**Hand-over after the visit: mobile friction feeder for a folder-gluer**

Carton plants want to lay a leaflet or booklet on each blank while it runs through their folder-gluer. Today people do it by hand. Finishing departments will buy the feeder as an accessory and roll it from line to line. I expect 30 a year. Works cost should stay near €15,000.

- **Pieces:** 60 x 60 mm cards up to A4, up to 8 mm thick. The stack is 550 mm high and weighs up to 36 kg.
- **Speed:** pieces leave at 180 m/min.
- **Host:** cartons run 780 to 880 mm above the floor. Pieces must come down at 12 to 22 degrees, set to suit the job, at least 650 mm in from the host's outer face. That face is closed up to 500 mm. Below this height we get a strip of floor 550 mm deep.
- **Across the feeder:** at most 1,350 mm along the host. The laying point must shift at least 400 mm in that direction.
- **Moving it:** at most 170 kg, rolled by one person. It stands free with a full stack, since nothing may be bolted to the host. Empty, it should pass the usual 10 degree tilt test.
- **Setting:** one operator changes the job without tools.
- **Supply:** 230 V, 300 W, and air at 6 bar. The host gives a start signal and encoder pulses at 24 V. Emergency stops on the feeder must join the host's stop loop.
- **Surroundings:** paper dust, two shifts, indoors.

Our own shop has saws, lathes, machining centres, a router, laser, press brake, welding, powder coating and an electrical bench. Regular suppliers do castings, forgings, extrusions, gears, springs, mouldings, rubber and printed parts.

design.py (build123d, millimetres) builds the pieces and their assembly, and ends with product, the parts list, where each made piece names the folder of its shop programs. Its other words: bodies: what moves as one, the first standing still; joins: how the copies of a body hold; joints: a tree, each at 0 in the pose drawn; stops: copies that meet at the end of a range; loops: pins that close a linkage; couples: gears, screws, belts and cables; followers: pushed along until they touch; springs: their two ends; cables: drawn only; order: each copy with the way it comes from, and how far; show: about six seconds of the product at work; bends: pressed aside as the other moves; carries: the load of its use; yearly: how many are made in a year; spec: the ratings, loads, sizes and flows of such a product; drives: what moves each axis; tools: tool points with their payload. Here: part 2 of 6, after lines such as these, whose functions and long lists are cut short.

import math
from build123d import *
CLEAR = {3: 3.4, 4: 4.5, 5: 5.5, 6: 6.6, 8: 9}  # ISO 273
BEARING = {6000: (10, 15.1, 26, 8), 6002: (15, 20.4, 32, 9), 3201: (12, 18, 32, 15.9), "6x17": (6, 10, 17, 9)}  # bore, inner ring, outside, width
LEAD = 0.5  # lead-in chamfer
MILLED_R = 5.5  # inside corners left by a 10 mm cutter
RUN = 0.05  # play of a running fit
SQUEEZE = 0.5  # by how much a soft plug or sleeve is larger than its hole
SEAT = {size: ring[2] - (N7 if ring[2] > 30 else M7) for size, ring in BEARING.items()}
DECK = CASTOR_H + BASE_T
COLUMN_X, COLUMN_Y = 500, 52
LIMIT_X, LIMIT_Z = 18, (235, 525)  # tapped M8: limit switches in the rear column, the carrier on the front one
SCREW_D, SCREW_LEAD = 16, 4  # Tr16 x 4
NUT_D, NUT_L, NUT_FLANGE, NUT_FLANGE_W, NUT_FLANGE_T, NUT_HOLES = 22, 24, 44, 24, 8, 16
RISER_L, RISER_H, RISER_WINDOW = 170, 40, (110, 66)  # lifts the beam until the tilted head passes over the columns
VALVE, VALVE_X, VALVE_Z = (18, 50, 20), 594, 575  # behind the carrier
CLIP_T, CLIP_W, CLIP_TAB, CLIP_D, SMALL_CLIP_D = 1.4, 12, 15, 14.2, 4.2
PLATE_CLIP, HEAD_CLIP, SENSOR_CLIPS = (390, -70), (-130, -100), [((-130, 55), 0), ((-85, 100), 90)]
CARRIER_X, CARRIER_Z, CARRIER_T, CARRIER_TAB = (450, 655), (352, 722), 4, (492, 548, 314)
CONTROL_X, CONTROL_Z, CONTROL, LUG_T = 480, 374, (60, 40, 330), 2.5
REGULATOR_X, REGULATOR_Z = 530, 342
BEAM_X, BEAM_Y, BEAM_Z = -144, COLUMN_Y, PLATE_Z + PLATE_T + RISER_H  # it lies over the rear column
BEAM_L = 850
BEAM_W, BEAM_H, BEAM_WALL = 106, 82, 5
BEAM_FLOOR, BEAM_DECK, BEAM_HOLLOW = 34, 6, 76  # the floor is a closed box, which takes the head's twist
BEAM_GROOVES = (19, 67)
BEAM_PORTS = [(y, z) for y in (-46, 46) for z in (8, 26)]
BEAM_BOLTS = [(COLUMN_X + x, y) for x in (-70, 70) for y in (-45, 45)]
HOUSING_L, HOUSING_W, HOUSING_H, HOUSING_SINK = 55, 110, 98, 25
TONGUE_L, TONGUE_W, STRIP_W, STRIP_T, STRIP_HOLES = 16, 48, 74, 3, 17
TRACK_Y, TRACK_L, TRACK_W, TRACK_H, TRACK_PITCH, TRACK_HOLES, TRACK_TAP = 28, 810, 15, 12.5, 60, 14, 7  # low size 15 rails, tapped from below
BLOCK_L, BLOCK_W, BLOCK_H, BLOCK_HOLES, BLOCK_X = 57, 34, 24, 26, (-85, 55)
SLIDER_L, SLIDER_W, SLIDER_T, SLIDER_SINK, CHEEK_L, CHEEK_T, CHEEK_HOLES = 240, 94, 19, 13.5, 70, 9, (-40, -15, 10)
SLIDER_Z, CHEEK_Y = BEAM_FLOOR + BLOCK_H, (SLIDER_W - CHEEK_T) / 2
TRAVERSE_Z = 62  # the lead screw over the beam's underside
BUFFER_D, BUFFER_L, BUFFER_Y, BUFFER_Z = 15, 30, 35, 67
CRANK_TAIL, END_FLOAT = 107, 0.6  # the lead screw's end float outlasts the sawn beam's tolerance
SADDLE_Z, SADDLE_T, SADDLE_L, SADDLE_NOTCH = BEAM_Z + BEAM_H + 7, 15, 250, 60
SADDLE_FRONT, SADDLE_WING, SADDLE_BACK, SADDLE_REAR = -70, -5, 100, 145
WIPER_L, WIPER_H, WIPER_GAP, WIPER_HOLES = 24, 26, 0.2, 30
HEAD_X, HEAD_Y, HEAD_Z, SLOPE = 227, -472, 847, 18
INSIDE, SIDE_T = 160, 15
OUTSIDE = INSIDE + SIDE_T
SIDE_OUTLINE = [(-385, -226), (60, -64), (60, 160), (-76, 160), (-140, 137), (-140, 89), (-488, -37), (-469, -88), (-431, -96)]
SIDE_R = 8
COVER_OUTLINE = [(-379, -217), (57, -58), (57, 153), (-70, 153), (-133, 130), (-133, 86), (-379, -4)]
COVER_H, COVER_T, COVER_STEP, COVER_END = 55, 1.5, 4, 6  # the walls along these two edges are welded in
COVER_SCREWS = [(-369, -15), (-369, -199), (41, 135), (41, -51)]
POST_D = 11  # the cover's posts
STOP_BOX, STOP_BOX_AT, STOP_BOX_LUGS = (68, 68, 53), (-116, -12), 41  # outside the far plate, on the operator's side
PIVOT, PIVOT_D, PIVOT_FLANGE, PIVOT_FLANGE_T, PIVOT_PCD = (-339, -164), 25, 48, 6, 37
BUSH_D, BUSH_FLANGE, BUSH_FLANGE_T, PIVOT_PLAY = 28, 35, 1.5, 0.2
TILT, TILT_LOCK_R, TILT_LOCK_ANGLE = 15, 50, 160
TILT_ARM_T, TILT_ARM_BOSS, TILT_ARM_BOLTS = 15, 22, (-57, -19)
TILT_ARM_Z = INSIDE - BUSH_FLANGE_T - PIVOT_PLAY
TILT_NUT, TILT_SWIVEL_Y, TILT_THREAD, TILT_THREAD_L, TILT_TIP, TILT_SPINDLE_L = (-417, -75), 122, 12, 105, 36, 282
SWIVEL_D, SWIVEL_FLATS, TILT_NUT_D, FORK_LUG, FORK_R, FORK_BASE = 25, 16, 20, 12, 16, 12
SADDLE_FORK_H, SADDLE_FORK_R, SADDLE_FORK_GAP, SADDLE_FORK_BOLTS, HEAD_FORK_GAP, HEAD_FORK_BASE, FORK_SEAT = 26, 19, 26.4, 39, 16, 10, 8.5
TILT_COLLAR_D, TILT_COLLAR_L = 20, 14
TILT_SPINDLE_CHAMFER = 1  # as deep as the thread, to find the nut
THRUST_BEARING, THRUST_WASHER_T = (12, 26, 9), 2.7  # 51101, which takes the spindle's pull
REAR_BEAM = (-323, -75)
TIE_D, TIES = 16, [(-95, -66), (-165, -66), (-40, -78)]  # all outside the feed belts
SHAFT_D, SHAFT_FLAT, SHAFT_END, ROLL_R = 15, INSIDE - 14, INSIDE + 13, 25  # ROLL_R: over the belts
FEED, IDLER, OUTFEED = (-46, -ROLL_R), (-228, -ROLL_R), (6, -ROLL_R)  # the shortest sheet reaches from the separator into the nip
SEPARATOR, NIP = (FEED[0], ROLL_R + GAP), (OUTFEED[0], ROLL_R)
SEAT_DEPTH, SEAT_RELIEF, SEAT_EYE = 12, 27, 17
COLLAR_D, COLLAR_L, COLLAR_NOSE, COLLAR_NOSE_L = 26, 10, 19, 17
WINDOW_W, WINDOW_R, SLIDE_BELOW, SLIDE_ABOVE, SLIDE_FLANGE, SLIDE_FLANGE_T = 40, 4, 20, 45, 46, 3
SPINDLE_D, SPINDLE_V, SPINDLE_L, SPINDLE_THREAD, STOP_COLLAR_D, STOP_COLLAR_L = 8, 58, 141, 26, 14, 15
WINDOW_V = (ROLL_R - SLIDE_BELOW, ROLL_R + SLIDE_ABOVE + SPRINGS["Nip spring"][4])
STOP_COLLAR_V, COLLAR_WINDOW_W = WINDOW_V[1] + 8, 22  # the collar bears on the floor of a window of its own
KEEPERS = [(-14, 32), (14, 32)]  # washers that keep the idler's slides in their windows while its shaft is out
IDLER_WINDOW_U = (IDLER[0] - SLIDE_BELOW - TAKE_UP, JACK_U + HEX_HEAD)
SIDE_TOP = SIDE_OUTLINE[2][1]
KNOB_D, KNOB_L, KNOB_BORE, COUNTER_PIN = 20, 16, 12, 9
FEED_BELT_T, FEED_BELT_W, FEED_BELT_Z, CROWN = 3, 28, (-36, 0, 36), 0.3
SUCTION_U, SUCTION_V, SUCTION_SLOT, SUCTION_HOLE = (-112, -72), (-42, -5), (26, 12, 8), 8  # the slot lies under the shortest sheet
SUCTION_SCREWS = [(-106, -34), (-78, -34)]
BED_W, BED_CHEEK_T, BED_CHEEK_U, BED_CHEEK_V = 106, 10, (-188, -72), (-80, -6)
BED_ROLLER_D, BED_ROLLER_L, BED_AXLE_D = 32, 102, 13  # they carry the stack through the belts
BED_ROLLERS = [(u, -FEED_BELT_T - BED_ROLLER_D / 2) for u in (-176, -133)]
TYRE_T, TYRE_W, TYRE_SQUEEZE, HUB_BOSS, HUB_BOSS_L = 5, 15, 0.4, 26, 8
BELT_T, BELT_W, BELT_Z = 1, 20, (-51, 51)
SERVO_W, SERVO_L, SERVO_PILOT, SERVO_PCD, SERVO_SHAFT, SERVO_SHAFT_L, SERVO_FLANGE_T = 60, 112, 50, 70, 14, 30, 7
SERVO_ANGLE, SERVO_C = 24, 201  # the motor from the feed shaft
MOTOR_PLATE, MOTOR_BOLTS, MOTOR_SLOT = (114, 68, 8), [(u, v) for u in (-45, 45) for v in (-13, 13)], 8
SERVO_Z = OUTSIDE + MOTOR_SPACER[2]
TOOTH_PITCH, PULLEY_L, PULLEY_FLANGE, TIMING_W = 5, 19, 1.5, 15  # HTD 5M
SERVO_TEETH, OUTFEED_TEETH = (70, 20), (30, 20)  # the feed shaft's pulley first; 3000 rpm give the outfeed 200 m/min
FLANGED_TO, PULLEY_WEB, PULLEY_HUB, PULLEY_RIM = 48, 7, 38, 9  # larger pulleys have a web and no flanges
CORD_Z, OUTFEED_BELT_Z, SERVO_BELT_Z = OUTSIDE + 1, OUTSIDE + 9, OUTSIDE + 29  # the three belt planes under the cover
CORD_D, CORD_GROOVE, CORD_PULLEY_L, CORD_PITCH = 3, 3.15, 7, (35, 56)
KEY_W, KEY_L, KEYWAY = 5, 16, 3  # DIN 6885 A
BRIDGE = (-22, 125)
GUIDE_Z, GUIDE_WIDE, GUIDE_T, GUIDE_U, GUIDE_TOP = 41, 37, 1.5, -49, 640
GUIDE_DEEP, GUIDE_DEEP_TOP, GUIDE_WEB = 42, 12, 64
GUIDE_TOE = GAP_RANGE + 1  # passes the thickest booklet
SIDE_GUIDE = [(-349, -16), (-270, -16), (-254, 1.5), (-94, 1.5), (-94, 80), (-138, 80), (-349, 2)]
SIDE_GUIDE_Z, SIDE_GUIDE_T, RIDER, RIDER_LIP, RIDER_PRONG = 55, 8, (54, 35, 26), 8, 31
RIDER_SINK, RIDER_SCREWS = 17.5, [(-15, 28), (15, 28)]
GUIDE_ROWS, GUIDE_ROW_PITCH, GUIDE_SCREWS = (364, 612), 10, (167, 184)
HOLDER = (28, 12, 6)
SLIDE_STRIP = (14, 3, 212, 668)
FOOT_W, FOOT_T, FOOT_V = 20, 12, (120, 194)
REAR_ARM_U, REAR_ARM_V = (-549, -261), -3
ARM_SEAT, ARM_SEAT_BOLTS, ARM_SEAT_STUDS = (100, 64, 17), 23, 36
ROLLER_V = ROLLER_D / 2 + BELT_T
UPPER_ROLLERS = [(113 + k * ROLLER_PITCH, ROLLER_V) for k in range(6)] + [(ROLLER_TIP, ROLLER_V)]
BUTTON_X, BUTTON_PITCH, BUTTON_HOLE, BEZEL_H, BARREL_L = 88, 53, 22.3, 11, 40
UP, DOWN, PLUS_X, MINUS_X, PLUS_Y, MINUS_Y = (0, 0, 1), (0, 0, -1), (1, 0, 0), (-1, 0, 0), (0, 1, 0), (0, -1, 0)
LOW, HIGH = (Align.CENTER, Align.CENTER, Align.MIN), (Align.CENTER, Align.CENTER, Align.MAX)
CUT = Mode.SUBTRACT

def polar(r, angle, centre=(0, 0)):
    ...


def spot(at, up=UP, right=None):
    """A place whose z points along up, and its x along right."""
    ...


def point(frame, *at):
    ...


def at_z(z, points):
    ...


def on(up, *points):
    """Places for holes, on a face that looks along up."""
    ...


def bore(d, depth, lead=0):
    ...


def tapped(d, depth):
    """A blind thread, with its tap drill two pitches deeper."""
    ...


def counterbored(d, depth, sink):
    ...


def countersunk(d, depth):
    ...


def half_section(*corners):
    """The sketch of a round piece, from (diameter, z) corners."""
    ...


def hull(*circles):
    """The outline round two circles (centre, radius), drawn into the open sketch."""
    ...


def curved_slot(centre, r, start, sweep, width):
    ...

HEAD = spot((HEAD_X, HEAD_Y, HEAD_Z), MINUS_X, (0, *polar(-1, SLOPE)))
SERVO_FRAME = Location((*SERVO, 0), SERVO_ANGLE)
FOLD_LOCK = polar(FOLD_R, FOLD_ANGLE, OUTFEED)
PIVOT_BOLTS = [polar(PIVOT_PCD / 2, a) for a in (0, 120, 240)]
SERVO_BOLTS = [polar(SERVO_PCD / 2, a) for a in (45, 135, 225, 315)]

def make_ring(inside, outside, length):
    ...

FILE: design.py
def make_riser():
    with BuildPart() as riser:
        with BuildSketch():
            RectangleRounded(RISER_L, BEAM_W, 4)
            RectangleRounded(*RISER_WINDOW, 12, mode=CUT)
        extrude(amount=RISER_H)
        with on(UP, *[(x - COLUMN_X, y, RISER_H) for x, y in BEAM_BOLTS]):
            bore(CLEAR[8], RISER_H)
    return riser.part


CARRIER_BOLTS = [(COLUMN_X + LIMIT_X, DECK + z) for z in LIMIT_Z]
CONTROL_SCREWS = [(CONTROL_X, CONTROL_Z - 8), (CONTROL_X, CONTROL_Z + CONTROL[2] + 8)]
REGULATOR_SCREWS = [(REGULATOR_X + x, REGULATOR_Z + 28) for x in (18, 30)]
VALVE_SCREWS = [(VALVE_X, VALVE_Z + s * (VALVE[1] / 2 + 6)) for s in (-1, 1)]


def make_carrier():
    with BuildPart() as carrier:
        with BuildSketch():
            (left, right), (low, top), (a, b, tab) = CARRIER_X, CARRIER_Z, CARRIER_TAB
            Polygon((left, low), (a, low), (a, tab), (b, tab), (b, low), (right, low), (right, top), (left, top), align=None)
            fillet(vertices(), 4)
            with Locations(*CARRIER_BOLTS):
                Circle(CLEAR[8] / 2, mode=CUT)
            with Locations(*CONTROL_SCREWS, *REGULATOR_SCREWS, *VALVE_SCREWS):
                Circle(2, mode=CUT)
            with Locations((578, 460)):  # cable window
                SlotOverall(36, 22, rotation=90, mode=CUT)
        extrude(amount=CARRIER_T)
    return carrier.part


def make_lift_controller():
    wide, deep, long = CONTROL
    with BuildPart() as case:
        Box(wide, long, deep, align=(Align.CENTER, Align.MIN, Align.MIN))
        fillet(case.edges().filter_by(Axis.Y).group_by(Axis.Z)[-1], 3)
        with Locations((0, long / 2, 0)):
            Box(20, long + 30, LUG_T, align=LOW)
        with on(UP, (0, -8, LUG_T), (0, long + 8, LUG_T)):
            bore(CLEAR[4], LUG_T)
    return case.part


def make_regulator():
    with BuildPart() as regulator:
        with Locations((0, 0, 24)):
            Box(30, 30, 28)
            fillet(regulator.edges(), 3)
        with Locations((-28, -4, 30)):  # gauge
            Cylinder(19, 16)
        with Locations((19, 24, 0)):  # bracket
            Box(36, 18, LUG_T, align=LOW)
        with Locations(spot((0, 15, 27), PLUS_Y)):  # stem for the knob
            Cylinder(4, 14, align=LOW)
        with Locations((8, 12, 0)):
            Box(14, 8, 14, align=LOW)
        with on(UP, *[(x - REGULATOR_X, z - REGULATOR_Z, LUG_T) for x, z in REGULATOR_SCREWS]):
            bore(CLEAR[4], LUG_T)
        with on(MINUS_Y, (0, -15, 24)):  # G1/8 inlet
            bore(9.73, 9)
    return regulator.part


def make_air_plug():
    with BuildPart() as plug:
        revolve(half_section((5, -7), (9.73, -7), (9.73, 0), (14, 0), (14, 5), (9, 5), (9, 9), (7, 10), (9, 12), (8, 19), (5, 19)), Axis.Z)
    return plug.part


def make_air_valve():
    wide, long, _ = VALVE
    with BuildPart() as valve:
        Box(*VALVE, align=LOW)
        Box(wide, long + 24, LUG_T, align=LOW)
        with on(UP, *[(0, z - VALVE_Z, LUG_T) for _, z in VALVE_SCREWS]):
            bore(CLEAR[4], LUG_T)
    return valve.part


def make_regulator_knob():
    with BuildPart() as knob:
        with Locations(spot((0, 15, 27), PLUS_Y)):
            Cone(11, 10, 22, align=LOW)
            Cylinder(4, 14, align=LOW, mode=CUT)
    return knob.part


# ---------------------------------------------------------------- traverse and tilt

TRACK_SCREWS = [(BEAM_L / 2 + (k - (TRACK_HOLES - 1) / 2) * TRACK_PITCH, side * TRACK_Y) for side in (-1, 1) for k in range(TRACK_HOLES)]
BLOCK_SCREWS = [(a * BLOCK_HOLES / 2, b * BLOCK_HOLES / 2) for a in (-1, 1) for b in (-1, 1)]
SLIDER_SCREWS = [(x + a, side * TRACK_Y + b) for x in BLOCK_X for side in (-1, 1) for a, b in BLOCK_SCREWS]
CHEEK_SCREWS = [(x, side * CHEEK_Y) for x in CHEEK_HOLES for side in (-1, 1)]
STRIP_Z = BEAM_H - STRIP_T


def make_beam():
    w, inside = BEAM_W / 2, BEAM_W / 2 - BEAM_WALL
    with BuildPart() as beam:
        with BuildSketch(Plane.YZ):
            Polygon((0, 0), (w - 2, 0), (w, 2), (w, BEAM_H - 2), (w - 2, BEAM_H), (inside, BEAM_H), (inside, BEAM_FLOOR), (0, BEAM_FLOOR), align=None)
            with Locations(*[(w, z) for z in BEAM_GROOVES]):
                Rectangle(2, 3, mode=CUT)
            mirror(about=Plane.YZ)
            with Locations((0, BEAM_WALL)):
                RectangleRounded(BEAM_HOLLOW, BEAM_FLOOR - BEAM_DECK - BEAM_WALL, 3, align=(Align.CENTER, Align.MIN), mode=CUT)
        extrude(amount=BEAM_L)
        for up, x in ((MINUS_X, 0), (PLUS_X, BEAM_L)):
            with on(up, *[(x, y, z) for y, z in BEAM_PORTS]):
                tapped(5, 12)
        with on(DOWN, *at_z(0, TRACK_SCREWS)):  # the heads go in through the underside
            counterbored(5, BEAM_FLOOR, BEAM_WALL + 1)
        with on(DOWN, *[(x - BEAM_X, y, 0) for x, y in BEAM_BOLTS]):
            tapped(8, 17)
    return beam.part


def make_end_housing():
    """z runs into the beam, y upward."""
    width = BEARING[6000][3]
    with BuildPart() as housing:
        with BuildSketch():
            RectangleRounded(HOUSING_W, HOUSING_H, 4, align=(Align.CENTER, Align.MIN))
        extrude(amount=-HOUSING_L)
        with BuildSketch():
            with Locations((0, STRIP_Z)):
                RectangleRounded(TONGUE_W, 2 * (STRIP_Z - TRAVERSE_Z), 2, align=(Align.CENTER, Align.MAX))
        extrude(amount=TONGUE_L)
        with on(UP, (0, TRAVERSE_Z, TONGUE_L)):
            bore(SEAT[6000], width, LEAD)
            bore(22, width + 2)
            bore(11, TONGUE_L + HOUSING_L)
        with on(UP, (-BUFFER_Y, BUFFER_Z, 0), (BUFFER_Y, BUFFER_Z, 0)):
            tapped(4, 11.5)
        with on(DOWN, *at_z(-HOUSING_L, BEAM_PORTS)):
            counterbored(5, HOUSING_L, HOUSING_SINK)
        with on(DOWN, (COUNTER_PIN, TRAVERSE_Z, -HOUSING_L)):
            bore(3, 6)
        with on(PLUS_Y, (-STRIP_HOLES, STRIP_Z, TONGUE_L / 2), (STRIP_HOLES, STRIP_Z, TONGUE_L / 2)):
            tapped(4, 8.5)
    return housing.part


STRIP_SCREWS = [(x, y) for x in (TONGUE_L / 2, BEAM_L - TONGUE_L / 2) for y in (-STRIP_HOLES, STRIP_HOLES)]


def make_cover_strip():
    with BuildPart() as strip:
        with BuildSketch():
            with Locations((BEAM_L / 2, 0)):
                RectangleRounded(BEAM_L - 1, STRIP_W, 1)
        extrude(amount=STRIP_T)
        with on(UP, *at_z(STRIP_T, STRIP_SCREWS)):
            countersunk(4, STRIP_T)
    return strip.part


def track_section(play):
    w, waist, h = TRACK_W / 2 + play, 5.5 + play, TRACK_H + play
    with BuildSketch(Plane.YZ) as section:
        Polygon((0, 0), (w, 0), (w, 5), (waist, 7), (waist, 8), (w, 10), (w, h), (0, h), align=None)
        mirror(about=Plane.YZ)
    return section.sketch


def make_track():
    with BuildPart() as track:
        extrude(track_section(0), TRACK_L / 2, both=True)
        with on(DOWN, *[(x - BEAM_L / 2, 0, 0) for x, _ in TRACK_SCREWS[:TRACK_HOLES]]):
            bore(5, TRACK_TAP)
    return track.part


def make_track_block():
    with BuildPart() as block:
        with Locations((0, 0, BLOCK_H)):
            Box(BLOCK_L - 22, BLOCK_W, BLOCK_H - 4.3, align=HIGH)
        with Locations((0, 0, BLOCK_H - 1)):  # end caps with wipers
            Box(BLOCK_L, BLOCK_W - 1, BLOCK_H - 5.3, align=HIGH)
        extrude(track_section(RUN), BLOCK_L, both=True, mode=CUT)
        with on(UP, *at_z(BLOCK_H, BLOCK_SCREWS)):
            bore(4, 5.5)
    return block.part


def make_slider():
    top, axis = SADDLE_Z - BEAM_Z - SLIDER_Z, TRAVERSE_Z - SLIDER_Z
    with BuildPart() as slider:
        with BuildSketch():
            RectangleRounded(SLIDER_L, SLIDER_W, 2)
        extrude(amount=SLIDER_T)
        with BuildSketch():  # way for the lead screw
            with Locations((-NUT_L - 1, 0)):
                SlotOverall(SLIDER_L, SCREW_D + 3)
        extrude(amount=axis + SCREW_D / 2 + 1, mode=CUT)
        with Locations((CHEEK_HOLES[1], -CHEEK_Y, 0), (CHEEK_HOLES[1], CHEEK_Y, 0)):
            Box(CHEEK_L, CHEEK_T, top, align=LOW)
        with Locations((SLIDER_L / 2 - NUT_L / 2, 0, 0)):  # boss for the nut
            Box(NUT_L, NUT_FLANGE + 2, BLOCK_H - TRACK_H - 1, align=HIGH)
        with on(PLUS_X, (SLIDER_L / 2, 0, axis)):
            bore(NUT_D, NUT_L + 4)
            with Locations((0, 0, -NUT_L - 4)):  # the drill's point
                Cone(0, NUT_D / 2, 0.3 * NUT_D, align=HIGH, mode=CUT)
        with on(PLUS_X, (SLIDER_L / 2, -NUT_HOLES, axis), (SLIDER_L / 2, NUT_HOLES, axis)):
            tapped(5, 14)
        with on(UP, *at_z(SLIDER_T, SLIDER_SCREWS)):
            counterbored(4, SLIDER_T, SLIDER_SINK)
        with on(UP, *at_z(top, CHEEK_SCREWS)):
            tapped(5, 13)
    return slider.part


def make_traverse_screw():
    d, width, long = BEARING[6000][0], BEARING[6000][3], BEAM_L - 2 * TONGUE_L
    with BuildPart() as screw:
        revolve(half_section((0, -width), (d, -width), (d, END_FLOAT), (SCREW_D, END_FLOAT), (SCREW_D, long), (d, long), (d, long + CRANK_TAIL + TONGUE_L), (0, long + CRANK_TAIL + TONGUE_L)), Axis.Z)
        with Locations((0, d / 2 + 1, long + CRANK_TAIL + TONGUE_L)):  # flat for the handwheel
            Box(d, 4, 20, align=HIGH, mode=CUT)
    return screw.part


def make_buffer():
    with BuildPart() as buffer:
        Cylinder(BUFFER_D / 2, BUFFER_L, align=LOW)
        Cylinder(2, 10, align=HIGH)
    return buffer.part


def make_hole_plug():
    with BuildPart() as plug:
        revolve(half_section((0, 2), (16, 2), (18, 1), (34, 1), (36, 2), (42, 2), (44, 0), (11 + SQUEEZE, 0), (11 + SQUEEZE, -8), (8, -8), (8, 0), (0, 0)), Axis.Z)
    return plug.part


SADDLE_ARM_BOLTS = [(side * (TILT_ARM_Z - TILT_ARM_T / 2), y) for side in (-1, 1) for y in TILT_ARM_BOLTS]


def make_saddle():
    with BuildPart() as saddle:
        with BuildSketch():
            w = SADDLE_L / 2
            half = [(SADDLE_NOTCH, SADDLE_WING + 4), (SADDLE_NOTCH, SADDLE_FRONT), (TILT_ARM_Z, SADDLE_FRONT), (TILT_ARM_Z, SADDLE_WING), (w, SADDLE_WING), (w, SADDLE_BACK), (SADDLE_NOTCH, SADDLE_BACK), (SADDLE_NOTCH - 10, SADDLE_REAR)]
            Polygon(*half, *[(-x, y) for x, y in half[::-1]], align=None)
            fillet(vertices(), MILLED_R)
        extrude(amount=SADDLE_T)
        with on(UP, *[(x, BEAM_Y + y, SADDLE_T) for x, y in CHEEK_SCREWS]):
            counterbored(5, SADDLE_T, 6)
        with on(UP, *at_z(SADDLE_T, SADDLE_ARM_BOLTS)):
            bore(CLEAR[8], SADDLE_T)
        with on(UP, *[(side * SADDLE_FORK_BOLTS, TILT_SWIVEL_Y, SADDLE_T) for side in (-1, 1)]):
            bore(8, SADDLE_T)
        for side in (-1, 1):
            with on((side, 0, 0), *[(side * SADDLE_L / 2, BEAM_Y + s * WIPER_HOLES, SADDLE_T / 2) for s in (-1, 1)]):
                tapped(4, 12)
    return saddle.part


WIPER_Z = BEAM_Z + BEAM_H + WIPER_GAP


def make_wiper():
    with BuildPart() as wiper:
        with BuildSketch():
            RectangleRounded(BEAM_W - 6, WIPER_H, 3, align=(Align.CENTER, Align.MIN))
        extrude(amount=WIPER_L)
        with on(UP, *[(s * WIPER_HOLES, SADDLE_Z + SADDLE_T / 2 - WIPER_Z, WIPER_L) for s in (-1, 1)]):
            counterbored(4, WIPER_L, 9)
    return wiper.part


PIVOT_AT = point(HEAD, *PIVOT, 0)


def make_tilt_arm():
    """x is the machine's y and y its z, from the pivot. The far arm takes the clamping lever."""
    front, rear, top = SADDLE_FRONT - PIVOT_AT[1], SADDLE_WING - PIVOT_AT[1], SADDLE_Z - PIVOT_AT[2]
    with BuildPart() as arm:
        with BuildSketch():
            Polygon((0, -TILT_ARM_BOSS), (rear - 30, -TILT_ARM_BOSS), (rear, 8), (rear, top), (front, top), (front, top - 18), (0, TILT_ARM_BOSS - 6), align=None)
            Circle(TILT_ARM_BOSS)
            fillet(vertices().filter_by_position(Axis.X, 2, front + 1).filter_by_position(Axis.Y, -TILT_ARM_BOSS - 1, top - 1), 8)
        extrude(amount=TILT_ARM_T)
        with on(UP, (0, 0, TILT_ARM_T)):
            bore(BUSH_D, TILT_ARM_T, LEAD)
        with on(DOWN, (0, 0, 0)):
            bore(BUSH_D, LEAD, LEAD)
        with on(UP, (*polar(TILT_LOCK_R, 180 - TILT_LOCK_ANGLE), TILT_ARM_T)):
            bore(8, TILT_ARM_T)
        with on(PLUS_Y, *[(y - PIVOT_AT[1], top, TILT_ARM_T / 2) for y in TILT_ARM_BOLTS]):
            tapped(8, 17)
    return arm.part


def make_pivot_bush():
    with BuildPart() as bush:
        revolve(half_section((PIVOT_D, BUSH_FLANGE_T), (BUSH_FLANGE, BUSH_FLANGE_T), (BUSH_FLANGE, 0), (BUSH_D, 0), (BUSH_D, -TILT_ARM_T), (PIVOT_D, -TILT_ARM_T)), Axis.Z)
    return bush.part


def make_pivot_pin():
    d, long = PIVOT_D - RUN, OUTSIDE - TILT_ARM_Z + TILT_ARM_T
    with BuildPart() as pin:
        revolve(half_section((0, PIVOT_FLANGE_T), (PIVOT_FLANGE - 2, PIVOT_FLANGE_T), (PIVOT_FLANGE, PIVOT_FLANGE_T - 1), (PIVOT_FLANGE, 0), (d, 0), (d, 1 - long), (d - 2, -long), (0, -long)), Axis.Z)
        with on(UP, *at_z(PIVOT_FLANGE_T, PIVOT_BOLTS)):
            bore(CLEAR[5], PIVOT_FLANGE_T)
    return pin.part


FORK_COVER, FORK_COVER_SCREWS = (50, 50, 1.5), [(SADDLE_FORK_R - 5, side * (SADDLE_FORK_GAP + FORK_LUG) / 2) for side in (-1, 1)]


def make_bearing_cover():
    """Lies on the saddle fork's lugs, and keeps falling dust off the thrust bearing between them."""
    with BuildPart() as cover:
        with BuildSketch():
            with Locations((FORK_COVER[0] / 2 - SADDLE_FORK_R, 0)):
                RectangleRounded(*FORK_COVER[:2], 3)
            with Locations(*FORK_COVER_SCREWS):
                Circle(CLEAR[4] / 2, mode=CUT)
        extrude(amount=FORK_COVER[2])
    return cover.part


def make_saddle_fork():
    foot, lug, gap, top = SADDLE_FORK_BOLTS + 10, SADDLE_FORK_GAP / 2 + FORK_LUG, SADDLE_FORK_GAP / 2, SADDLE_FORK_H + SADDLE_FORK_R
    with BuildPart() as fork:
        with BuildSketch(Plane.YZ) as outline:
            half = [(foot, 0), (foot, FORK_BASE), (lug, FORK_BASE), (lug, top), (gap, top), (gap, FORK_SEAT)]
            Polygon(*half, *[(-y, z) for y, z in half[::-1]], align=None)
            fillet([v for v in outline.vertices() if 0 < v.Y < top and abs(v.X) < foot], MILLED_R)
        extrude(amount=SADDLE_FORK_R, both=True)
        with on(PLUS_Y, (0, foot, SADDLE_FORK_H)):
            bore(SWIVEL_D, 2 * foot)
        with on(UP, *at_z(top, FORK_COVER_SCREWS)):
            tapped(4, 7)
        with on(UP, (0, -SADDLE_FORK_BOLTS, FORK_BASE), (0, SADDLE_FORK_BOLTS, FORK_BASE)):
            bore(CLEAR[8], FORK_BASE)
    return fork.part


HEAD_FORK_H = REAR_BEAM[0] - 20 - TILT_NUT[0]


def make_head_fork():
    lug = HEAD_FORK_GAP / 2 + FORK_LUG
    with BuildPart() as fork:
        with BuildSketch(Plane.XZ) as outline:
            Rectangle(60, HEAD_FORK_BASE, align=(Align.CENTER, Align.MIN))
            Rectangle(2 * FORK_R, HEAD_FORK_H, align=(Align.CENTER, Align.MIN))
            fillet([v for v in outline.vertices() if abs(v.X) < FORK_R + 1 and abs(v.Y - HEAD_FORK_BASE) < 1], MILLED_R)
            with Locations((0, HEAD_FORK_H)):
                Circle(FORK_R)
        extrude(amount=lug, both=True)
        with BuildSketch(Plane.YZ):
            with Locations((0, HEAD_FORK_BASE)):
                RectangleRounded(HEAD_FORK_GAP, 2 * HEAD_FORK_H, MILLED_R, align=(Align.CENTER, Align.MIN))
        extrude(amount=30, both=True, mode=CUT)
        with on(PLUS_Y, (0, lug, HEAD_FORK_H)):
            bore(TILT_NUT_D, 2 * lug)
        with on(UP, (-20, 0, 2 * HEAD_FORK_BASE), (20, 0, 2 * HEAD_FORK_BASE)):
            counterbored(8, 2 * HEAD_FORK_BASE, 2 * HEAD_FORK_BASE - FORK_SEAT)
    return fork.part


def make_tilt_swivel():
    long = SADDLE_FORK_GAP + 2 * FORK_LUG
    with BuildPart() as swivel:
        Cylinder((SWIVEL_D - RUN) / 2, long)
        chamfer(swivel.edges().filter_by(GeomType.CIRCLE), LEAD)
        with Locations(*[(s * (SWIVEL_FLATS / 2 + 3), 0, 0) for s in (-1, 1)]):  # thrust faces
            Box(6, SWIVEL_D, SADDLE_FORK_GAP, mode=CUT)
        with on(PLUS_X, (SWIVEL_FLATS / 2, 0, 0)):
            bore(TILT_THREAD + 0.1, SWIVEL_FLATS)
    return swivel.part


def make_tilt_nut():
    with BuildPart() as nut:
        Cylinder((TILT_NUT_D - RUN) / 2, HEAD_FORK_GAP + 2 * FORK_LUG)
        chamfer(nut.edges().filter_by(GeomType.CIRCLE), LEAD)
        with on(PLUS_X, (TILT_NUT_D / 2, 0, 0)):
            bore(TILT_THREAD, TILT_NUT_D)
    return nut.part


TILT_NUT_AT, TILT_SWIVEL_AT = Vector(point(HEAD, *TILT_NUT, 0)), Vector(HEAD_X, TILT_SWIVEL_Y, SADDLE_Z + SADDLE_T + SADDLE_FORK_H)
TILT_WAY = (TILT_SWIVEL_AT - TILT_NUT_AT).normalized()
TILT_SPINDLE = spot(TILT_NUT_AT - TILT_WAY * TILT_TIP, TILT_WAY, PLUS_X)
TILT_SWIVEL_S = (TILT_SWIVEL_AT - TILT_NUT_AT).length + TILT_TIP
TILT_PINS = [TILT_SWIVEL_S + s * (SWIVEL_FLATS / 2 + between + TILT_COLLAR_L / 2) for s, between in ((-1, 2 * RUN), (1, THRUST_BEARING[2]))]


def make_tilt_spindle():
    with BuildPart() as spindle:
        Cylinder(TILT_THREAD / 2, TILT_SPINDLE_L, align=LOW)
        chamfer(spindle.edges().filter_by(GeomType.CIRCLE), TILT_SPINDLE_CHAMFER)
        with on(MINUS_Y, *[(0, -TILT_THREAD / 2, s) for s in TILT_PINS]):
            bore(4.1, TILT_THREAD)
    return spindle.part


def make_tilt_collar():
    with BuildPart() as collar:
        Cylinder(TILT_COLLAR_D / 2, TILT_COLLAR_L)
        Cylinder((TILT_THREAD + RUN) / 2, TILT_COLLAR_L, mode=CUT)
        chamfer(collar.edges().filter_by(GeomType.CIRCLE), LEAD)
        with on(MINUS_Y, (0, -TILT_COLLAR_D / 2, 0)):
            bore(4, TILT_COLLAR_D)
    return collar.part


# ---------------------------------------------------------------- head

BRIDGE_PIN = (BRIDGE[0], BRIDGE[1] + 11)
REAR_BEAM_CORES = [(REAR_BEAM[0], REAR_BEAM[1] + v) for v in (-20, 20)]
MOTOR_TAPS = [point(SERVO_FRAME, u, v, 0)[:2] for u, v in MOTOR_BOLTS]
STOP_BOX_TAPS = [(STOP_BOX_AT[0], STOP_BOX_AT[1] + s * STOP_BOX_LUGS) for s in (-1, 1)]
CLIP_TAPS = [polar(CLIP_TAB, turn, at) for at, turn in [(HEAD_CLIP, 0), *SENSOR_CLIPS]]


def side_plate(side):
    """side 1 is the plate under the cover. Its inner face lies on z = 0."""
    outer, inward, outward = side * SIDE_T, (0, 0, -side), (0, 0, side)
    with BuildPart() as plate:
        with BuildSketch():
            Polygon(*SIDE_OUTLINE, align=None)
            fillet(vertices(), SIDE_R)
            with Locations(*[(u, sum(WINDOW_V) / 2) for u in (SEPARATOR[0], NIP[0])]):
                RectangleRounded(WINDOW_W, WINDOW_V[1] - WINDOW_V[0], WINDOW_R, mode=CUT)
            with Locations(*[(u, STOP_COLLAR_V + STOP_COLLAR_L / 2) for u in (SEPARATOR[0], NIP[0])]):
                RectangleRounded(COLLAR_WINDOW_W, STOP_COLLAR_L, WINDOW_R, mode=CUT)
            with Locations((sum(IDLER_WINDOW_U) / 2, IDLER[1])):
                RectangleRounded(IDLER_WINDOW_U[1] - IDLER_WINDOW_U[0], WINDOW_W, WINDOW_R, mode=CUT)
            if side > 0:
                with Locations(SERVO_FRAME):
                    RectangleRounded(SERVO_W + MOTOR_SLOT + 4, SERVO_W + 4, WINDOW_R, mode=CUT)
            else:
                curved_slot(PIVOT, TILT_LOCK_R, TILT_LOCK_ANGLE + SLOPE - TILT, 2 * TILT, 8.1)
        extrude(amount=outer)
        with on(inward, *at_z(0, (FEED, OUTFEED))):
            bore(SEAT[6002], SEAT_DEPTH, LEAD)
            bore(SEAT_RELIEF, SEAT_DEPTH + 1)
            bore(SEAT_EYE, SIDE_T)
        with on(outward, (*PIVOT, outer)):
            bore(PIVOT_D, SIDE_T, LEAD)
        with on(outward, *[(PIVOT[0] + u, PIVOT[1] + v, outer) for u, v in PIVOT_BOLTS]):
            bore(5, SIDE_T)
        with on(outward, *at_z(outer, TIES + [BRIDGE])):
            countersunk(6, SIDE_T)
        with on(outward, *at_z(outer, REAR_BEAM_CORES)):
            countersunk(8, SIDE_T)
        with on(outward, (*FOLD_LOCK, outer)):
            bore(8, SIDE_T)
        with on(inward, (*BRIDGE_PIN, 0)):
            bore(6, 9)
        with on(outward, *at_z(outer, COVER_SCREWS + MOTOR_TAPS if side > 0 else CLIP_TAPS + STOP_BOX_TAPS)):
            bore(5, SIDE_T)
        for u in (SEPARATOR[0], NIP[0]):
            with on(PLUS_Y, (u, SIDE_TOP, outer / 2)):
                bore(SPINDLE_D + 0.1, SIDE_TOP - WINDOW_V[1])
            with on(PLUS_Y, (u + COUNTER_PIN, SIDE_TOP, outer / 2)):
                bore(3, 6)
    return plate.part


def make_near_plate():
    return side_plate(1)


def make_far_plate():
    return side_plate(-1)

def make_tie_rod():
    with BuildPart() as rod:
        Cylinder(TIE_D / 2, 2 * INSIDE)
        for up in (UP, DOWN):
            with on(up, (0, 0, up[2] * INSIDE)):
                tapped(6, 17)
    return rod.part


def make_bearing_slide():
    """Its origin is the shaft's axis on the side plate's inner face."""
    high = SLIDE_BELOW + SLIDE_ABOVE
    with BuildPart() as slide:
        with BuildSketch():
            with Locations((0, high / 2 - SLIDE_BELOW)):
                RectangleRounded(WINDOW_W - 2 * RUN, high, WINDOW_R + 0.5)
        extrude(amount=SIDE_T)
        with BuildSketch():
            with Locations((0, high / 2 - SLIDE_BELOW)):
                RectangleRounded(SLIDE_FLANGE, high, WINDOW_R + 0.5)
        extrude(amount=-SLIDE_FLANGE_T)
        with on(DOWN, (0, 0, -SLIDE_FLANGE_T)):
            bore(SEAT[6002], SLIDE_FLANGE_T + SEAT_DEPTH, LEAD)
            bore(SEAT_RELIEF, SLIDE_FLANGE_T + SEAT_DEPTH + 1)
            bore(SEAT_EYE, SLIDE_FLANGE_T + SIDE_T)
        with on(PLUS_Y, (0, SLIDE_ABOVE, SIDE_T / 2)):
            tapped(SPINDLE_D, 23.5)
        with on(UP, *at_z(SIDE_T, KEEPERS)):
            tapped(5, 11)
    return slide.part


def make_gap_spindle():
    with BuildPart() as spindle:
        Cylinder(SPINDLE_D / 2, SPINDLE_L, align=LOW)
        chamfer(spindle.edges().filter_by(GeomType.CIRCLE), LEAD)
    return spindle.part


def sleeve(inside, outside, length, screw):
    """A chamfered ring with a set screw along x, half way up."""
    with BuildPart() as ring:
        Cylinder(outside / 2, length, align=LOW)
        Cylinder(inside / 2, length, align=LOW, mode=CUT)
        chamfer(ring.edges().filter_by(GeomType.CIRCLE), LEAD)
        with on(PLUS_X, (outside / 2, 0, length / 2)):
            bore(screw, outside / 2)
    return ring.part


def make_stop_collar():
    return sleeve(SPINDLE_D + 0.03, STOP_COLLAR_D, STOP_COLLAR_L - 0.1, 4)


def make_gap_knob():
    with BuildPart() as knob:
        revolve(half_section((SPINDLE_D + RUN, 0), (KNOB_D - 5, 0), (KNOB_D - 5, 8), (KNOB_D, 8), (KNOB_D, KNOB_L - 1), (KNOB_D - 2, KNOB_L), (0, KNOB_L), (0, KNOB_BORE), (SPINDLE_D + RUN, KNOB_BORE)), Axis.Z)
        with on(PLUS_X, (KNOB_D / 2, 0, 4)):
            bore(4, KNOB_D / 2)
    return knob.part


KEY_Z = (OUTFEED_BELT_Z + PULLEY_L / 2, SERVO_BELT_Z + PULLEY_L / 2)


def shaft(end, keys=()):
    """Ground bar, with a flat toward +x on which the set screws of rollers and collars leave their burrs."""
    with BuildPart() as bar:
        with Locations((0, 0, -SHAFT_END)):
            Cylinder(SHAFT_D / 2, SHAFT_END + end, align=LOW)
        chamfer(bar.edges().filter_by(GeomType.CIRCLE), LEAD)
        with Locations((SHAFT_D / 2, 0, 0)):
            Box(2, SHAFT_D, 2 * SHAFT_FLAT, mode=CUT)
        for z in keys:
            with BuildSketch(Plane((SHAFT_D / 2 - KEYWAY, 0, z), x_dir=UP, z_dir=PLUS_X)):
                SlotOverall(KEY_L, KEY_W)
            extrude(amount=KEYWAY, mode=CUT)
    return bar.part


def make_drive_shaft():
    return shaft(SERVO_BELT_Z + PULLEY_L, KEY_Z)


def make_outfeed_shaft():
    return shaft(OUTFEED_BELT_Z + PULLEY_L, KEY_Z[:1])


def make_plain_shaft():
    return shaft(SHAFT_END)


def make_separator_shaft():
    """The nip has one too."""
    return shaft(CORD_Z + CORD_PULLEY_L)


SEAT_D = SHAFT_D + 0.03  # bores that slide on the shafts


def make_shaft_collar():
    """Its nose, on z = 0, bears on the bearing's inner ring alone."""
    long = COLLAR_NOSE_L + COLLAR_L
    with BuildPart() as collar:
        revolve(half_section((SEAT_D, 0), (COLLAR_NOSE, 0), (COLLAR_NOSE, COLLAR_NOSE_L), (COLLAR_D, COLLAR_NOSE_L), (COLLAR_D, long - LEAD), (COLLAR_D - 2 * LEAD, long), (SEAT_D + 2 * LEAD, long), (SEAT_D, long - LEAD)), Axis.Z)
        with on(PLUS_X, (COLLAR_D / 2, 0, long - COLLAR_L / 2)):
            bore(5, COLLAR_D / 2)
    return collar.part


def crowned_roller(d, length, recess=0):
    half = length / 2
    with BuildPart() as roller:
        outline = [(SEAT_D, half - LEAD), (SEAT_D + 2 * LEAD, half), (d - 2 * CROWN, half), (d, half / 3)]
        revolve(half_section(*outline, *[(x, -z) for x, z in outline[::-1]]), Axis.Z)
        if recess:
            with on(DOWN, (0, 0, -half)):
                bore(HUB_BOSS + 1, recess, LEAD)
        with on(PLUS_X, (d / 2, 0, recess / 2)):
            bore(6, d / 2)
    return roller.part


def make_feed_roller():
    return crowned_roller(2 * (ROLL_R - FEED_BELT_T), FEED_BELT_W + 2)


def make_belt_roller():
    """Its recess goes over the boss of the inner nip wheel, so that the belts close to 36 for the narrowest leaflets."""
    return crowned_roller(2 * (ROLL_R - BELT_T), BELT_W + 4, HUB_BOSS_L)


def make_wheel_hub():
    d, long = 2 * (ROLL_R - TYRE_T), TYRE_W + HUB_BOSS_L
    with BuildPart() as hub:
        revolve(half_section((SEAT_D, 0), (d - 2 * LEAD, 0), (d, LEAD), (d, TYRE_W), (HUB_BOSS, TYRE_W), (HUB_BOSS, long - LEAD), (HUB_BOSS - 2 * LEAD, long), (SEAT_D + 2 * LEAD, long), (SEAT_D, long - LEAD)), Axis.Z)
        with on(PLUS_X, (HUB_BOSS / 2, 0, TYRE_W + HUB_BOSS_L / 2)):
            bore(5, HUB_BOSS / 2)
    return hub.part


def make_tyre():
    with BuildPart() as tyre:
        add(make_ring(2 * (ROLL_R - TYRE_T) + RUN, 2 * ROLL_R + TYRE_SQUEEZE, TYRE_W))
    return tyre.part


def flat_belt(a, ra, b, rb, thick, width, holes=0):
    with BuildPart() as belt:
        with BuildSketch():
            add(hull((a, ra), (b, rb)))
            add(hull((a, ra - thick), (b, rb - thick)), mode=CUT)
        extrude(amount=width / 2, both=True)
        if holes:
            with on(PLUS_Y, *[(a[0] + (b[0] - a[0]) * (k + 0.5) / holes, a[1] + ra, 0) for k in range(holes)]):
                bore(SUCTION_HOLE, 2 * ra)
    return belt.part


def make_feed_belt():
    return flat_belt(IDLER, ROLL_R, FEED, ROLL_R, FEED_BELT_T, FEED_BELT_W)


def make_suction_belt():
    return flat_belt(IDLER, ROLL_R, FEED, ROLL_R, FEED_BELT_T, FEED_BELT_W, holes=11)


def make_outfeed_belt():
    """The upper one; turned over, it is the lower one."""
    return flat_belt(NIP, ROLL_R, UPPER_ROLLERS[-1], ROLLER_V, BELT_T, BELT_W)


SUCTION_TOP = -FEED_BELT_T - 0.2
SUCTION_PORT = (SUCTION_U[1] - 3 - SUCTION_SLOT[0] / 2, -21)


def make_suction_bed():
    """Only a land round the slot comes up to a belt, and it lies just under the rollers' tops."""
    long, (slot_l, slot_w, slot_deep) = SUCTION_U[1] - SUCTION_U[0], SUCTION_SLOT
    with BuildPart() as bed:
        with Locations((SUCTION_U[0], SUCTION_V[0], 0)):
            Box(long, SUCTION_V[1] - SUCTION_V[0], BED_W, align=(Align.MIN, Align.MIN, Align.CENTER))
            Box(long, SUCTION_TOP - SUCTION_V[0], FEED_BELT_W - 4, align=(Align.MIN, Align.MIN, Align.CENTER))
        with BuildSketch(Plane((SUCTION_PORT[0], SUCTION_TOP, 0), x_dir=PLUS_X, z_dir=PLUS_Y)):
            SlotOverall(slot_l, slot_w)
        extrude(amount=-slot_deep, mode=CUT)
        with on(PLUS_Y, (SUCTION_PORT[0], SUCTION_TOP, 0)):
            bore(8.5, SUCTION_TOP - SUCTION_PORT[1] + 2)
        with on(DOWN, (*SUCTION_PORT, -BED_W / 2)):  # G1/8
            bore(9.73, 9)
            bore(8.8, BED_W / 2 + 5)
        for up in (UP, DOWN):
            with on(up, *at_z(up[2] * BED_W / 2, SUCTION_SCREWS)):
                tapped(5, 12)
    return bed.part


def make_bed_cheek():
    """Rides on two tie rods under the belts. The near one is unscrewed and slid aside to change the belts."""
    with BuildPart() as cheek:
        with BuildSketch():
            with Locations((sum(BED_CHEEK_U) / 2, sum(BED_CHEEK_V) / 2)):
                RectangleRounded(BED_CHEEK_U[1] - BED_CHEEK_U[0], BED_CHEEK_V[1] - BED_CHEEK_V[0], 6)
        extrude(amount=BED_CHEEK_T)
        with on(UP, *at_z(BED_CHEEK_T, TIES[:2])):
            bore(TIE_D + 0.25, BED_CHEEK_T, LEAD)
        with on(UP, (*SUCTION_PORT, BED_CHEEK_T)):  # passes the ejector
            bore(TIE_D + 0.25, BED_CHEEK_T)
        with on(UP, *at_z(BED_CHEEK_T, BED_ROLLERS + SUCTION_SCREWS)):
            bore(CLEAR[5], BED_CHEEK_T)
        with on(MINUS_Y, *[(u, BED_CHEEK_V[0], BED_CHEEK_T / 2) for u, _ in TIES[:2]]):
            bore(6, TIES[0][1] - BED_CHEEK_V[0])
    return cheek.part


BED_BEARING_Z = BED_ROLLER_L / 2 - BEARING[6000][3]


def make_bed_roller():
    half, seat = BED_ROLLER_L / 2, SEAT[6000]
    with BuildPart() as roller:
        outline = [(22, BED_BEARING_Z), (seat, BED_BEARING_Z), (seat, half - LEAD), (seat + 2 * LEAD, half), (BED_ROLLER_D - 2 * LEAD, half), (BED_ROLLER_D, half - LEAD)]
        revolve(half_section(*outline, *[(d, -z) for d, z in outline[::-1]]), Axis.Z)
    return roller.part


def make_bed_axle():
    half, d, shoulder = BED_W / 2, BEARING[6000][0], BED_BEARING_Z - RUN
    with BuildPart() as axle:
        outline = [(0, half), (d - 2 * LEAD, half), (d, half - LEAD), (d, shoulder), (BED_AXLE_D, shoulder)]
        revolve(half_section(*outline, *[(d, -z) for d, z in outline[::-1]]), Axis.Z)
        for up in (UP, DOWN):
            with on(up, (0, 0, up[2] * half)):
                tapped(5, 12)
    return axle.part


def make_ejector():
    with BuildPart() as ejector:
        revolve(half_section((4, -7), (9.73, -7), (9.73, 0), (16, 0), (16, 44), (12, 46), (12, 56), (6, 56), (6, 46), (4, 44)), Axis.Z)
    return ejector.part


def make_motor_plate():
    long, wide, thick = MOTOR_PLATE
    with BuildPart() as plate:
        with BuildSketch():
            RectangleRounded(long, wide, 6)
            with Locations(*MOTOR_BOLTS):
                SlotCenterToCenter(MOTOR_SLOT, CLEAR[5], mode=CUT)
        extrude(amount=thick)
        with on(DOWN, (0, 0, 0)):
            bore(SERVO_PILOT, thick, LEAD)
        with on(DOWN, *at_z(0, SERVO_BOLTS)):
            bore(5, thick)
    return plate.part


def make_servo():
    with BuildPart() as servo:
        with BuildSketch():
            RectangleRounded(SERVO_W, SERVO_W, 4)
            with Locations(*SERVO_BOLTS):
                Circle(CLEAR[5] / 2, mode=CUT)
        extrude(amount=-SERVO_FLANGE_T)
        with BuildSketch(Plane.XY.offset(-SERVO_FLANGE_T)):
            Rectangle(SERVO_W, SERVO_W)
            chamfer(vertices(), 18)
        extrude(amount=SERVO_FLANGE_T + 25 - SERVO_L)
        with Locations((0, 0, 25 - SERVO_L)):  # encoder and its socket
            Cylinder(SERVO_W / 2 - 3, 25, align=HIGH)
            Cylinder(9, 37, align=HIGH)
        Cylinder((SERVO_PILOT - RUN) / 2, 3, align=LOW)
        revolve(half_section((0, 3), (SERVO_SHAFT + 0.1, 3), (SERVO_SHAFT + 0.1, -14), (32.2, -14), (32.2, -70), (0, -70)), Axis.Z, mode=CUT)
    return servo.part


def make_servo_rotor():
    with BuildPart() as rotor:
        revolve(half_section((0, SERVO_SHAFT_L), (SERVO_SHAFT, SERVO_SHAFT_L), (SERVO_SHAFT, -14.1), (32, -14.1), (32, -69.9), (0, -69.9)), Axis.Z)
        with BuildSketch(Plane((SERVO_SHAFT / 2 - KEYWAY, 0, KEY_Z[1] - SERVO_Z), x_dir=UP, z_dir=PLUS_X)):
            SlotOverall(KEY_L, KEY_W)
        extrude(amount=KEY_W)
    return rotor.part


def pitch_r(teeth):
    return teeth * TOOTH_PITCH / (2 * math.pi)


def make_pulley(teeth, d):
    """The keyway and a set screw lie toward +x."""
    tip = pitch_r(teeth) - 0.57
    with BuildPart() as pulley:
        with BuildSketch():
            Circle(tip)
            with PolarLocations(tip, teeth):
                Polygon((0.5, -1.9), (0.5, 1.9), (-1.2, 1.5), (-2.2, 0.7), (-2.2, -0.7), (-1.2, -1.5), align=None, mode=CUT)
        extrude(amount=PULLEY_L)
        if teeth <= FLANGED_TO:
            with Locations((0, 0, 0), (0, 0, PULLEY_L - PULLEY_FLANGE)):
                Cylinder(tip + 2.7, PULLEY_FLANGE, align=LOW)
        else:
            with Locations((0, 0, 0), (0, 0, (PULLEY_L + PULLEY_WEB) / 2)):
                add(make_ring(PULLEY_HUB, 2 * (tip - PULLEY_RIM), (PULLEY_L - PULLEY_WEB) / 2), mode=CUT)
        Cylinder(d / 2, PULLEY_L, align=LOW, mode=CUT)
        Box(d / 2 + KEY_W - KEYWAY + 0.2, KEY_W, PULLEY_L, align=(Align.MIN, Align.CENTER, Align.MIN), mode=CUT)
        with on(PLUS_X, (tip, 0, PULLEY_L / 2)):
            bore(4, tip)
    return pulley.part


def belt_run(teeth, c):
    """A toothed belt on two pulleys c apart: the lean and the length of a run, and the pitch length."""
    r1, r2 = map(pitch_r, teeth)
    lean = math.asin((r1 - r2) / c)
    return lean, c * math.cos(lean), 2 * c * math.cos(lean) + r1 * (math.pi + 2 * lean) + r2 * (math.pi - 2 * lean)


def tooth_phase(teeth, c, way):
    """For a belt that leaves the feed shaft toward way: where its first tooth lies, and how far the other pulley is turned."""
    lean, run, _ = belt_run(teeth, c)
    top = math.radians(way + 90) - lean
    first = top * pitch_r(teeth[0]) % TOOTH_PITCH
    return first, math.degrees(top - (first - run) / pitch_r(teeth[1])) % (360 / teeth[1])


SERVO_DRIVE, OUTFEED_DRIVE = (SERVO_TEETH, SERVO_C, SERVO_ANGLE + 180), (OUTFEED_TEETH, OUTFEED[0] - FEED[0], 0)


def make_toothed_belt(teeth, c, way):
    (r1, r2), (lean, run, length) = map(pitch_r, teeth), belt_run(teeth, c)
    wrap, count, first = r2 * (math.pi - 2 * lean), round(length / TOOTH_PITCH), tooth_phase(teeth, c, way)[0]

    def at(s, h):
        s %= length
        if s < run:
            return (r1 + h) * math.sin(lean) + s * math.cos(lean), (r1 + h) * math.cos(lean) - s * math.sin(lean)
        if s < run + wrap:
            return polar(r2 + h, 90 - math.degrees(lean + (s - run) / r2), (c, 0))
        if s < 2 * run + wrap:
            s -= run + wrap
            return c + (r2 + h) * math.sin(lean) - s * math.cos(lean), -(r2 + h) * math.cos(lean) - s * math.sin(lean)
        return polar(r1 + h, math.degrees(lean - (s - 2 * run - wrap) / r1) - 90)

    tooth = [(-1.7, -0.57), (-0.8, -2.4), (0.8, -2.4), (1.7, -0.57)]
    with BuildPart() as belt:
        with BuildSketch():
            add(hull(((0, 0), r1 + 1.2), ((c, 0), r2 + 1.2)))
            Polygon(*[at(first + k * length / count + s, h) for k in range(count) for s, h in tooth], align=None, mode=CUT)
        extrude(amount=TIMING_W / 2, both=True)
    return belt.part


def cord_pulley(pitch):
    rim, floor, mid, half = pitch + 2, pitch - CORD_D, CORD_PULLEY_L / 2, CORD_GROOVE / 2
    with BuildPart() as pulley:
        revolve(half_section((SEAT_D, 0), (rim, 0), (rim, mid - half), (floor, mid - half), (floor, mid + half), (rim, mid + half), (rim, 2 * mid), (SEAT_D, 2 * mid)), Axis.Z)
        with on(PLUS_X, (rim / 2, 0, mid)):
            bore(4, rim / 2)
    return pulley.part


def make_small_cord_pulley():
    return cord_pulley(CORD_PITCH[0])


def make_large_cord_pulley():
    return cord_pulley(CORD_PITCH[1])


def make_cord():
    with BuildPart() as cord:
        path = hull((FEED, CORD_PITCH[0] / 2), (SEPARATOR, CORD_PITCH[1] / 2)).wire()
        with BuildSketch(Plane(path @ 0, z_dir=path % 0)):
            Circle(CORD_D / 2)
        sweep(path=path)
    return cord.part


def make_crossed_cord():
    """A figure of eight from the outfeed shaft to the nip; its runs pass each other at the origin."""
    r, centre = CORD_PITCH[0] / 2, (0, ROLL_R)
    lean = math.degrees(math.asin(r / ROLL_R))
    with BuildPart() as cord:
        for s in (-1, 1):
            start, end = [Vector(*polar(r, angle, centre)) * s for angle in (-lean, 180 + lean)]
            way = -end.normalized()
            with BuildLine() as half:
                ThreePointArc(start, (0, s * (ROLL_R + r)), end)
                Spline(end, (0, 0, s * (CORD_D + 0.3) / 2), -end, tangents=(way, way))
            with BuildSketch(Plane(start, z_dir=start.normalized())):
                Circle(CORD_D / 2)
            sweep(path=half.wire())
    return cord.part


def make_stop_box():
    """With its two lugs and its gland."""
    wide, high, deep = STOP_BOX
    with BuildPart() as box:
        with BuildSketch():
            RectangleRounded(wide, high, 6)
        extrude(amount=deep)
        Box(14, 2 * STOP_BOX_LUGS + 14, LUG_T, align=LOW)
        with Locations((0, 0, deep)):
            Cylinder(14, BEZEL_H - 3, align=LOW)
        with Locations(spot((-wide / 4, -high / 2, deep / 2), MINUS_Y)):
            Cylinder(7.5, 16, align=LOW)
        with on(UP, (0, -STOP_BOX_LUGS, LUG_T), (0, STOP_BOX_LUGS, LUG_T)):
            bore(CLEAR[5], LUG_T)
    return box.part


def wall_frame(k):
    """At the start of the cover's edge k, on the side plate: x along the edge, y inward; and the edge's length."""
    a, b = COVER_OUTLINE[k], COVER_OUTLINE[(k + 1) % len(COVER_OUTLINE)]
    return Location((*a, 0), math.degrees(math.atan2(b[1] - a[1], b[0] - a[0]))), math.dist(a, b)


def corner(k):
    """How far an offset of 1 shortens each edge at the cover's corner k."""
    turn = wall_frame(k % len(COVER_OUTLINE))[0].orientation.Z - wall_frame(k - 1)[0].orientation.Z
    return math.tan(math.radians((turn + 180) % 360 - 180) / 2)


def make_cover():
    bend, top = 2 * COVER_T, COVER_H - COVER_T
    insets = [COVER_T if k in (COVER_STEP, COVER_END) else bend for k in range(len(COVER_OUTLINE))]
    edges = [Axis((0, inset, 0), PLUS_X).located(wall_frame(k)[0]) for k, inset in enumerate(insets)]
    face = [edges[k - 1].intersect(edge) for k, edge in enumerate(edges)]
    with BuildPart() as cover:
        with BuildSketch(Plane.XY.offset(top)):
            Polygon(*[(p.X, p.Y) for p in face], align=None)
            with Locations(*COVER_SCREWS):
                Circle(CLEAR[5] / 2, mode=CUT)
        extrude(amount=COVER_T)
        for k in range(len(COVER_OUTLINE)):
            if k in (COVER_STEP, COVER_END):
                continue
            frame, long = wall_frame(k)
            start, end = [(frame.inverse() * Pos(p)).position.X for p in (face[k], face[(k + 1) % len(face)])]
            start, end = max(start, 1.5), min(end, long - 1.7) if k == COVER_END - 1 else end
            with BuildSketch(Plane(frame * Location(Plane.YZ.offset(start)))):  # the bend
                with Locations((bend, COVER_H - bend)):
                    Circle(bend)
                    Circle(COVER_T, mode=CUT)
                    Rectangle(bend, bend, align=(Align.MAX, Align.MIN), mode=Mode.INTERSECT)
            extrude(amount=end - start)
            first, last = (start if k == COVER_STEP + 1 else COVER_T * corner(k) + 0.15), long - COVER_T * corner(k + 1) - 0.15
            with Locations(frame * Pos(first, 0, 0)):  # the wall runs on into the corners, which are welded
                Box(last - first, COVER_T, COVER_H - bend, align=(Align.MIN,) * 3)
    return cover.part


COVER_STRIPS = {"Cover step": (COVER_STEP, 2.7, 0.5), "Cover end": (COVER_END, 1.2, 2.3)}  # edge, and how far short of each corner


def make_welded_wall(edge, before, after):
    with BuildPart() as wall:
        Box(round(wall_frame(edge)[1] - before - after, 1), COVER_H, COVER_T, align=(Align.MIN,) * 3)
    return wall.part


def make_cover_post():
    long = COVER_H - COVER_T
    with BuildPart() as post:
        revolve(half_section((0, long), (POST_D, long), (POST_D, 0), (3.8, 0), (3.8, -2), (5, -2), (5, -9.4), (3.8, -10), (0, -10)), Axis.Z)
        with on(UP, (0, 0, long)):
            tapped(5, 10)
    return post.part


# ---------------------------------------------------------------- magazine and rear support


def make_magazine_guide():
    """A channel: the stack leans on its flanges, whose curved toes fan the lowest sheets toward the separator."""
    t, w, rear = GUIDE_T, GUIDE_WIDE / 2, GUIDE_U - GUIDE_DEEP
    root, toe = GUIDE_U - 2 * t, SEPARATOR[0] - 17
    with BuildSketch() as flange:
        with BuildLine():
            knee = (rear, GUIDE_TOE + 20)
            Polyline((toe - 6, GUIDE_TOE), (toe, GUIDE_TOE), (toe, GUIDE_WEB - 12), (root, GUIDE_WEB), (root, GUIDE_TOP), (GUIDE_U - GUIDE_DEEP_TOP, GUIDE_TOP), (rear + 4, GUIDE_TOP - 130), (rear, BRIDGE[1]), knee)
            TangentArc(knee, (toe - 6, GUIDE_TOE), tangent=(0, -1))
        make_face()
    with BuildPart() as guide:
        with BuildSketch(Plane.XZ.offset(-GUIDE_WEB)):
            with Locations((GUIDE_U, 0)):
                RectangleRounded(GUIDE_WIDE, GUIDE_WIDE, 2 * t, align=(Align.MAX, Align.CENTER))
            with Locations((GUIDE_U - t, 0)):
                RectangleRounded(GUIDE_WIDE, GUIDE_WIDE - 2 * t, t, align=(Align.MAX, Align.CENTER), mode=CUT)
            with Locations((root, 0)):
                Rectangle(GUIDE_WIDE, GUIDE_WIDE, align=(Align.MIN, Align.CENTER), mode=Mode.INTERSECT)
        extrude(amount=GUIDE_WEB - GUIDE_TOP)
        for s in (-1, 1):
            extrude(Pos(0, 0, s * w) * flange.sketch, t, dir=(0, 0, -s))
        with on(PLUS_X, *[(GUIDE_U, v, k * GUIDE_ROW_PITCH) for v in GUIDE_ROWS for k in (-1, 0, 1)]):
            bore(CLEAR[3], t)
        with on(PLUS_X, *[(GUIDE_U, v, 0) for v in GUIDE_SCREWS]):
            bore(CLEAR[4], t)
    return guide.part


REAR_BEAM_TOP = REAR_BEAM[1] + 40
SIDE_GUIDE_TAPS = [(REAR_BEAM[0] + u, REAR_BEAM_TOP + v) for u, v in RIDER_SCREWS]


def make_side_guide():
    with BuildPart() as guide:
        with BuildSketch():
            Polygon(*SIDE_GUIDE, align=None)
            fillet(vertices(), MILLED_R)
        extrude(amount=SIDE_GUIDE_T)
        with on(UP, *at_z(SIDE_GUIDE_T, SIDE_GUIDE_TAPS)):
            bore(5, SIDE_GUIDE_T)
    return guide.part


def make_guide_rider():
    """Straddles the rear beam, and carries a side guide on z = 0. Its lips run on under the arm seat, so that it doesn't cock."""
    (long, high, wide), inside = RIDER, 40.2
    with BuildPart() as rider:
        Box(long, high, wide, align=(Align.CENTER, Align.MIN, Align.MIN))
        with Locations((0, 0, wide)):
            Box(long, RIDER_LIP, wide + RIDER_PRONG, align=(Align.CENTER, Align.MAX, Align.MAX))
            Box(inside, RIDER_LIP, wide + RIDER_PRONG, align=(Align.CENTER, Align.MAX, Align.MAX), mode=CUT)
        Box(long, 0.5, RIDER_PRONG, align=(Align.CENTER, Align.MAX, Align.MAX), mode=CUT)
        with on(UP, *at_z(wide, RIDER_SCREWS)):
            counterbored(5, wide, RIDER_SINK)
        with on(PLUS_Y, (0, high, wide / 2)):
            bore(CLEAR[5], high)
    return rider.part


def make_strip_holder():
    with BuildPart() as holder:
        Box(*HOLDER, align=HIGH)
        with on(UP, (-GUIDE_ROW_PITCH, 0, 0), (GUIDE_ROW_PITCH, 0, 0)):
            bore(3, HOLDER[2])
        with on(UP, (0, 0, 0)):
            bore(CLEAR[3], HOLDER[2])
    return holder.part


def make_slide_strip():
    wide, thick, low, top = SLIDE_STRIP
    with BuildPart() as strip:
        with BuildSketch():
            with Locations((0, (low + top) / 2)):
                RectangleRounded(wide, top - low, 2)
            with Locations(*[(0, v) for v in GUIDE_ROWS]):
                Circle(1.5, mode=CUT)
        extrude(amount=thick)
    return strip.part


BRIDGE_TOP, BRIDGE_FRONT, BRIDGE_REAR = BRIDGE[1] + 15, BRIDGE[0] + 15, BRIDGE[0] - 15


def relieved(*corners):
    """Inside corners that sit on a profile's edge keep less than its radius."""
    fillet([v for v in vertices() if (round(v.X, 3), round(v.Y, 3)) in corners], 2.6)


def make_guide_foot():
    top = BRIDGE_TOP + FOOT_T
    with BuildPart() as foot:
        with BuildSketch():
            Polygon((GUIDE_U, FOOT_V[0]), (BRIDGE_REAR, FOOT_V[0]), (BRIDGE_REAR, BRIDGE_TOP), (BRIDGE_FRONT, BRIDGE_TOP), (BRIDGE_FRONT, top), (BRIDGE_REAR, top), (BRIDGE_REAR, FOOT_V[1]), (GUIDE_U, FOOT_V[1]), align=None)
            relieved((BRIDGE_REAR, BRIDGE_TOP), (BRIDGE_REAR, top))
        extrude(amount=FOOT_W / 2, both=True)
        with on(PLUS_Y, (BRIDGE[0], top, 0)):
            bore(CLEAR[5], FOOT_T)
        with on(PLUS_X, *[(BRIDGE_REAR, v, 0) for v in GUIDE_SCREWS]):
            bore(4, BRIDGE_REAR - GUIDE_U)
    return foot.part


def make_arm_seat():
    with BuildPart() as seat:
        with BuildSketch():
            RectangleRounded(*ARM_SEAT[:2], 4)
        extrude(amount=ARM_SEAT[2])
        with on(UP, (0, -ARM_SEAT_BOLTS, ARM_SEAT[2]), (0, ARM_SEAT_BOLTS, ARM_SEAT[2])):
            counterbored(8, ARM_SEAT[2], 8.5)
        with on(DOWN, (-ARM_SEAT_STUDS, 0, 0), (ARM_SEAT_STUDS, 0, 0)):
            counterbored(5, ARM_SEAT[2], 5)
    return seat.part


REAR_ARM_TOP = REAR_ARM_V + 15
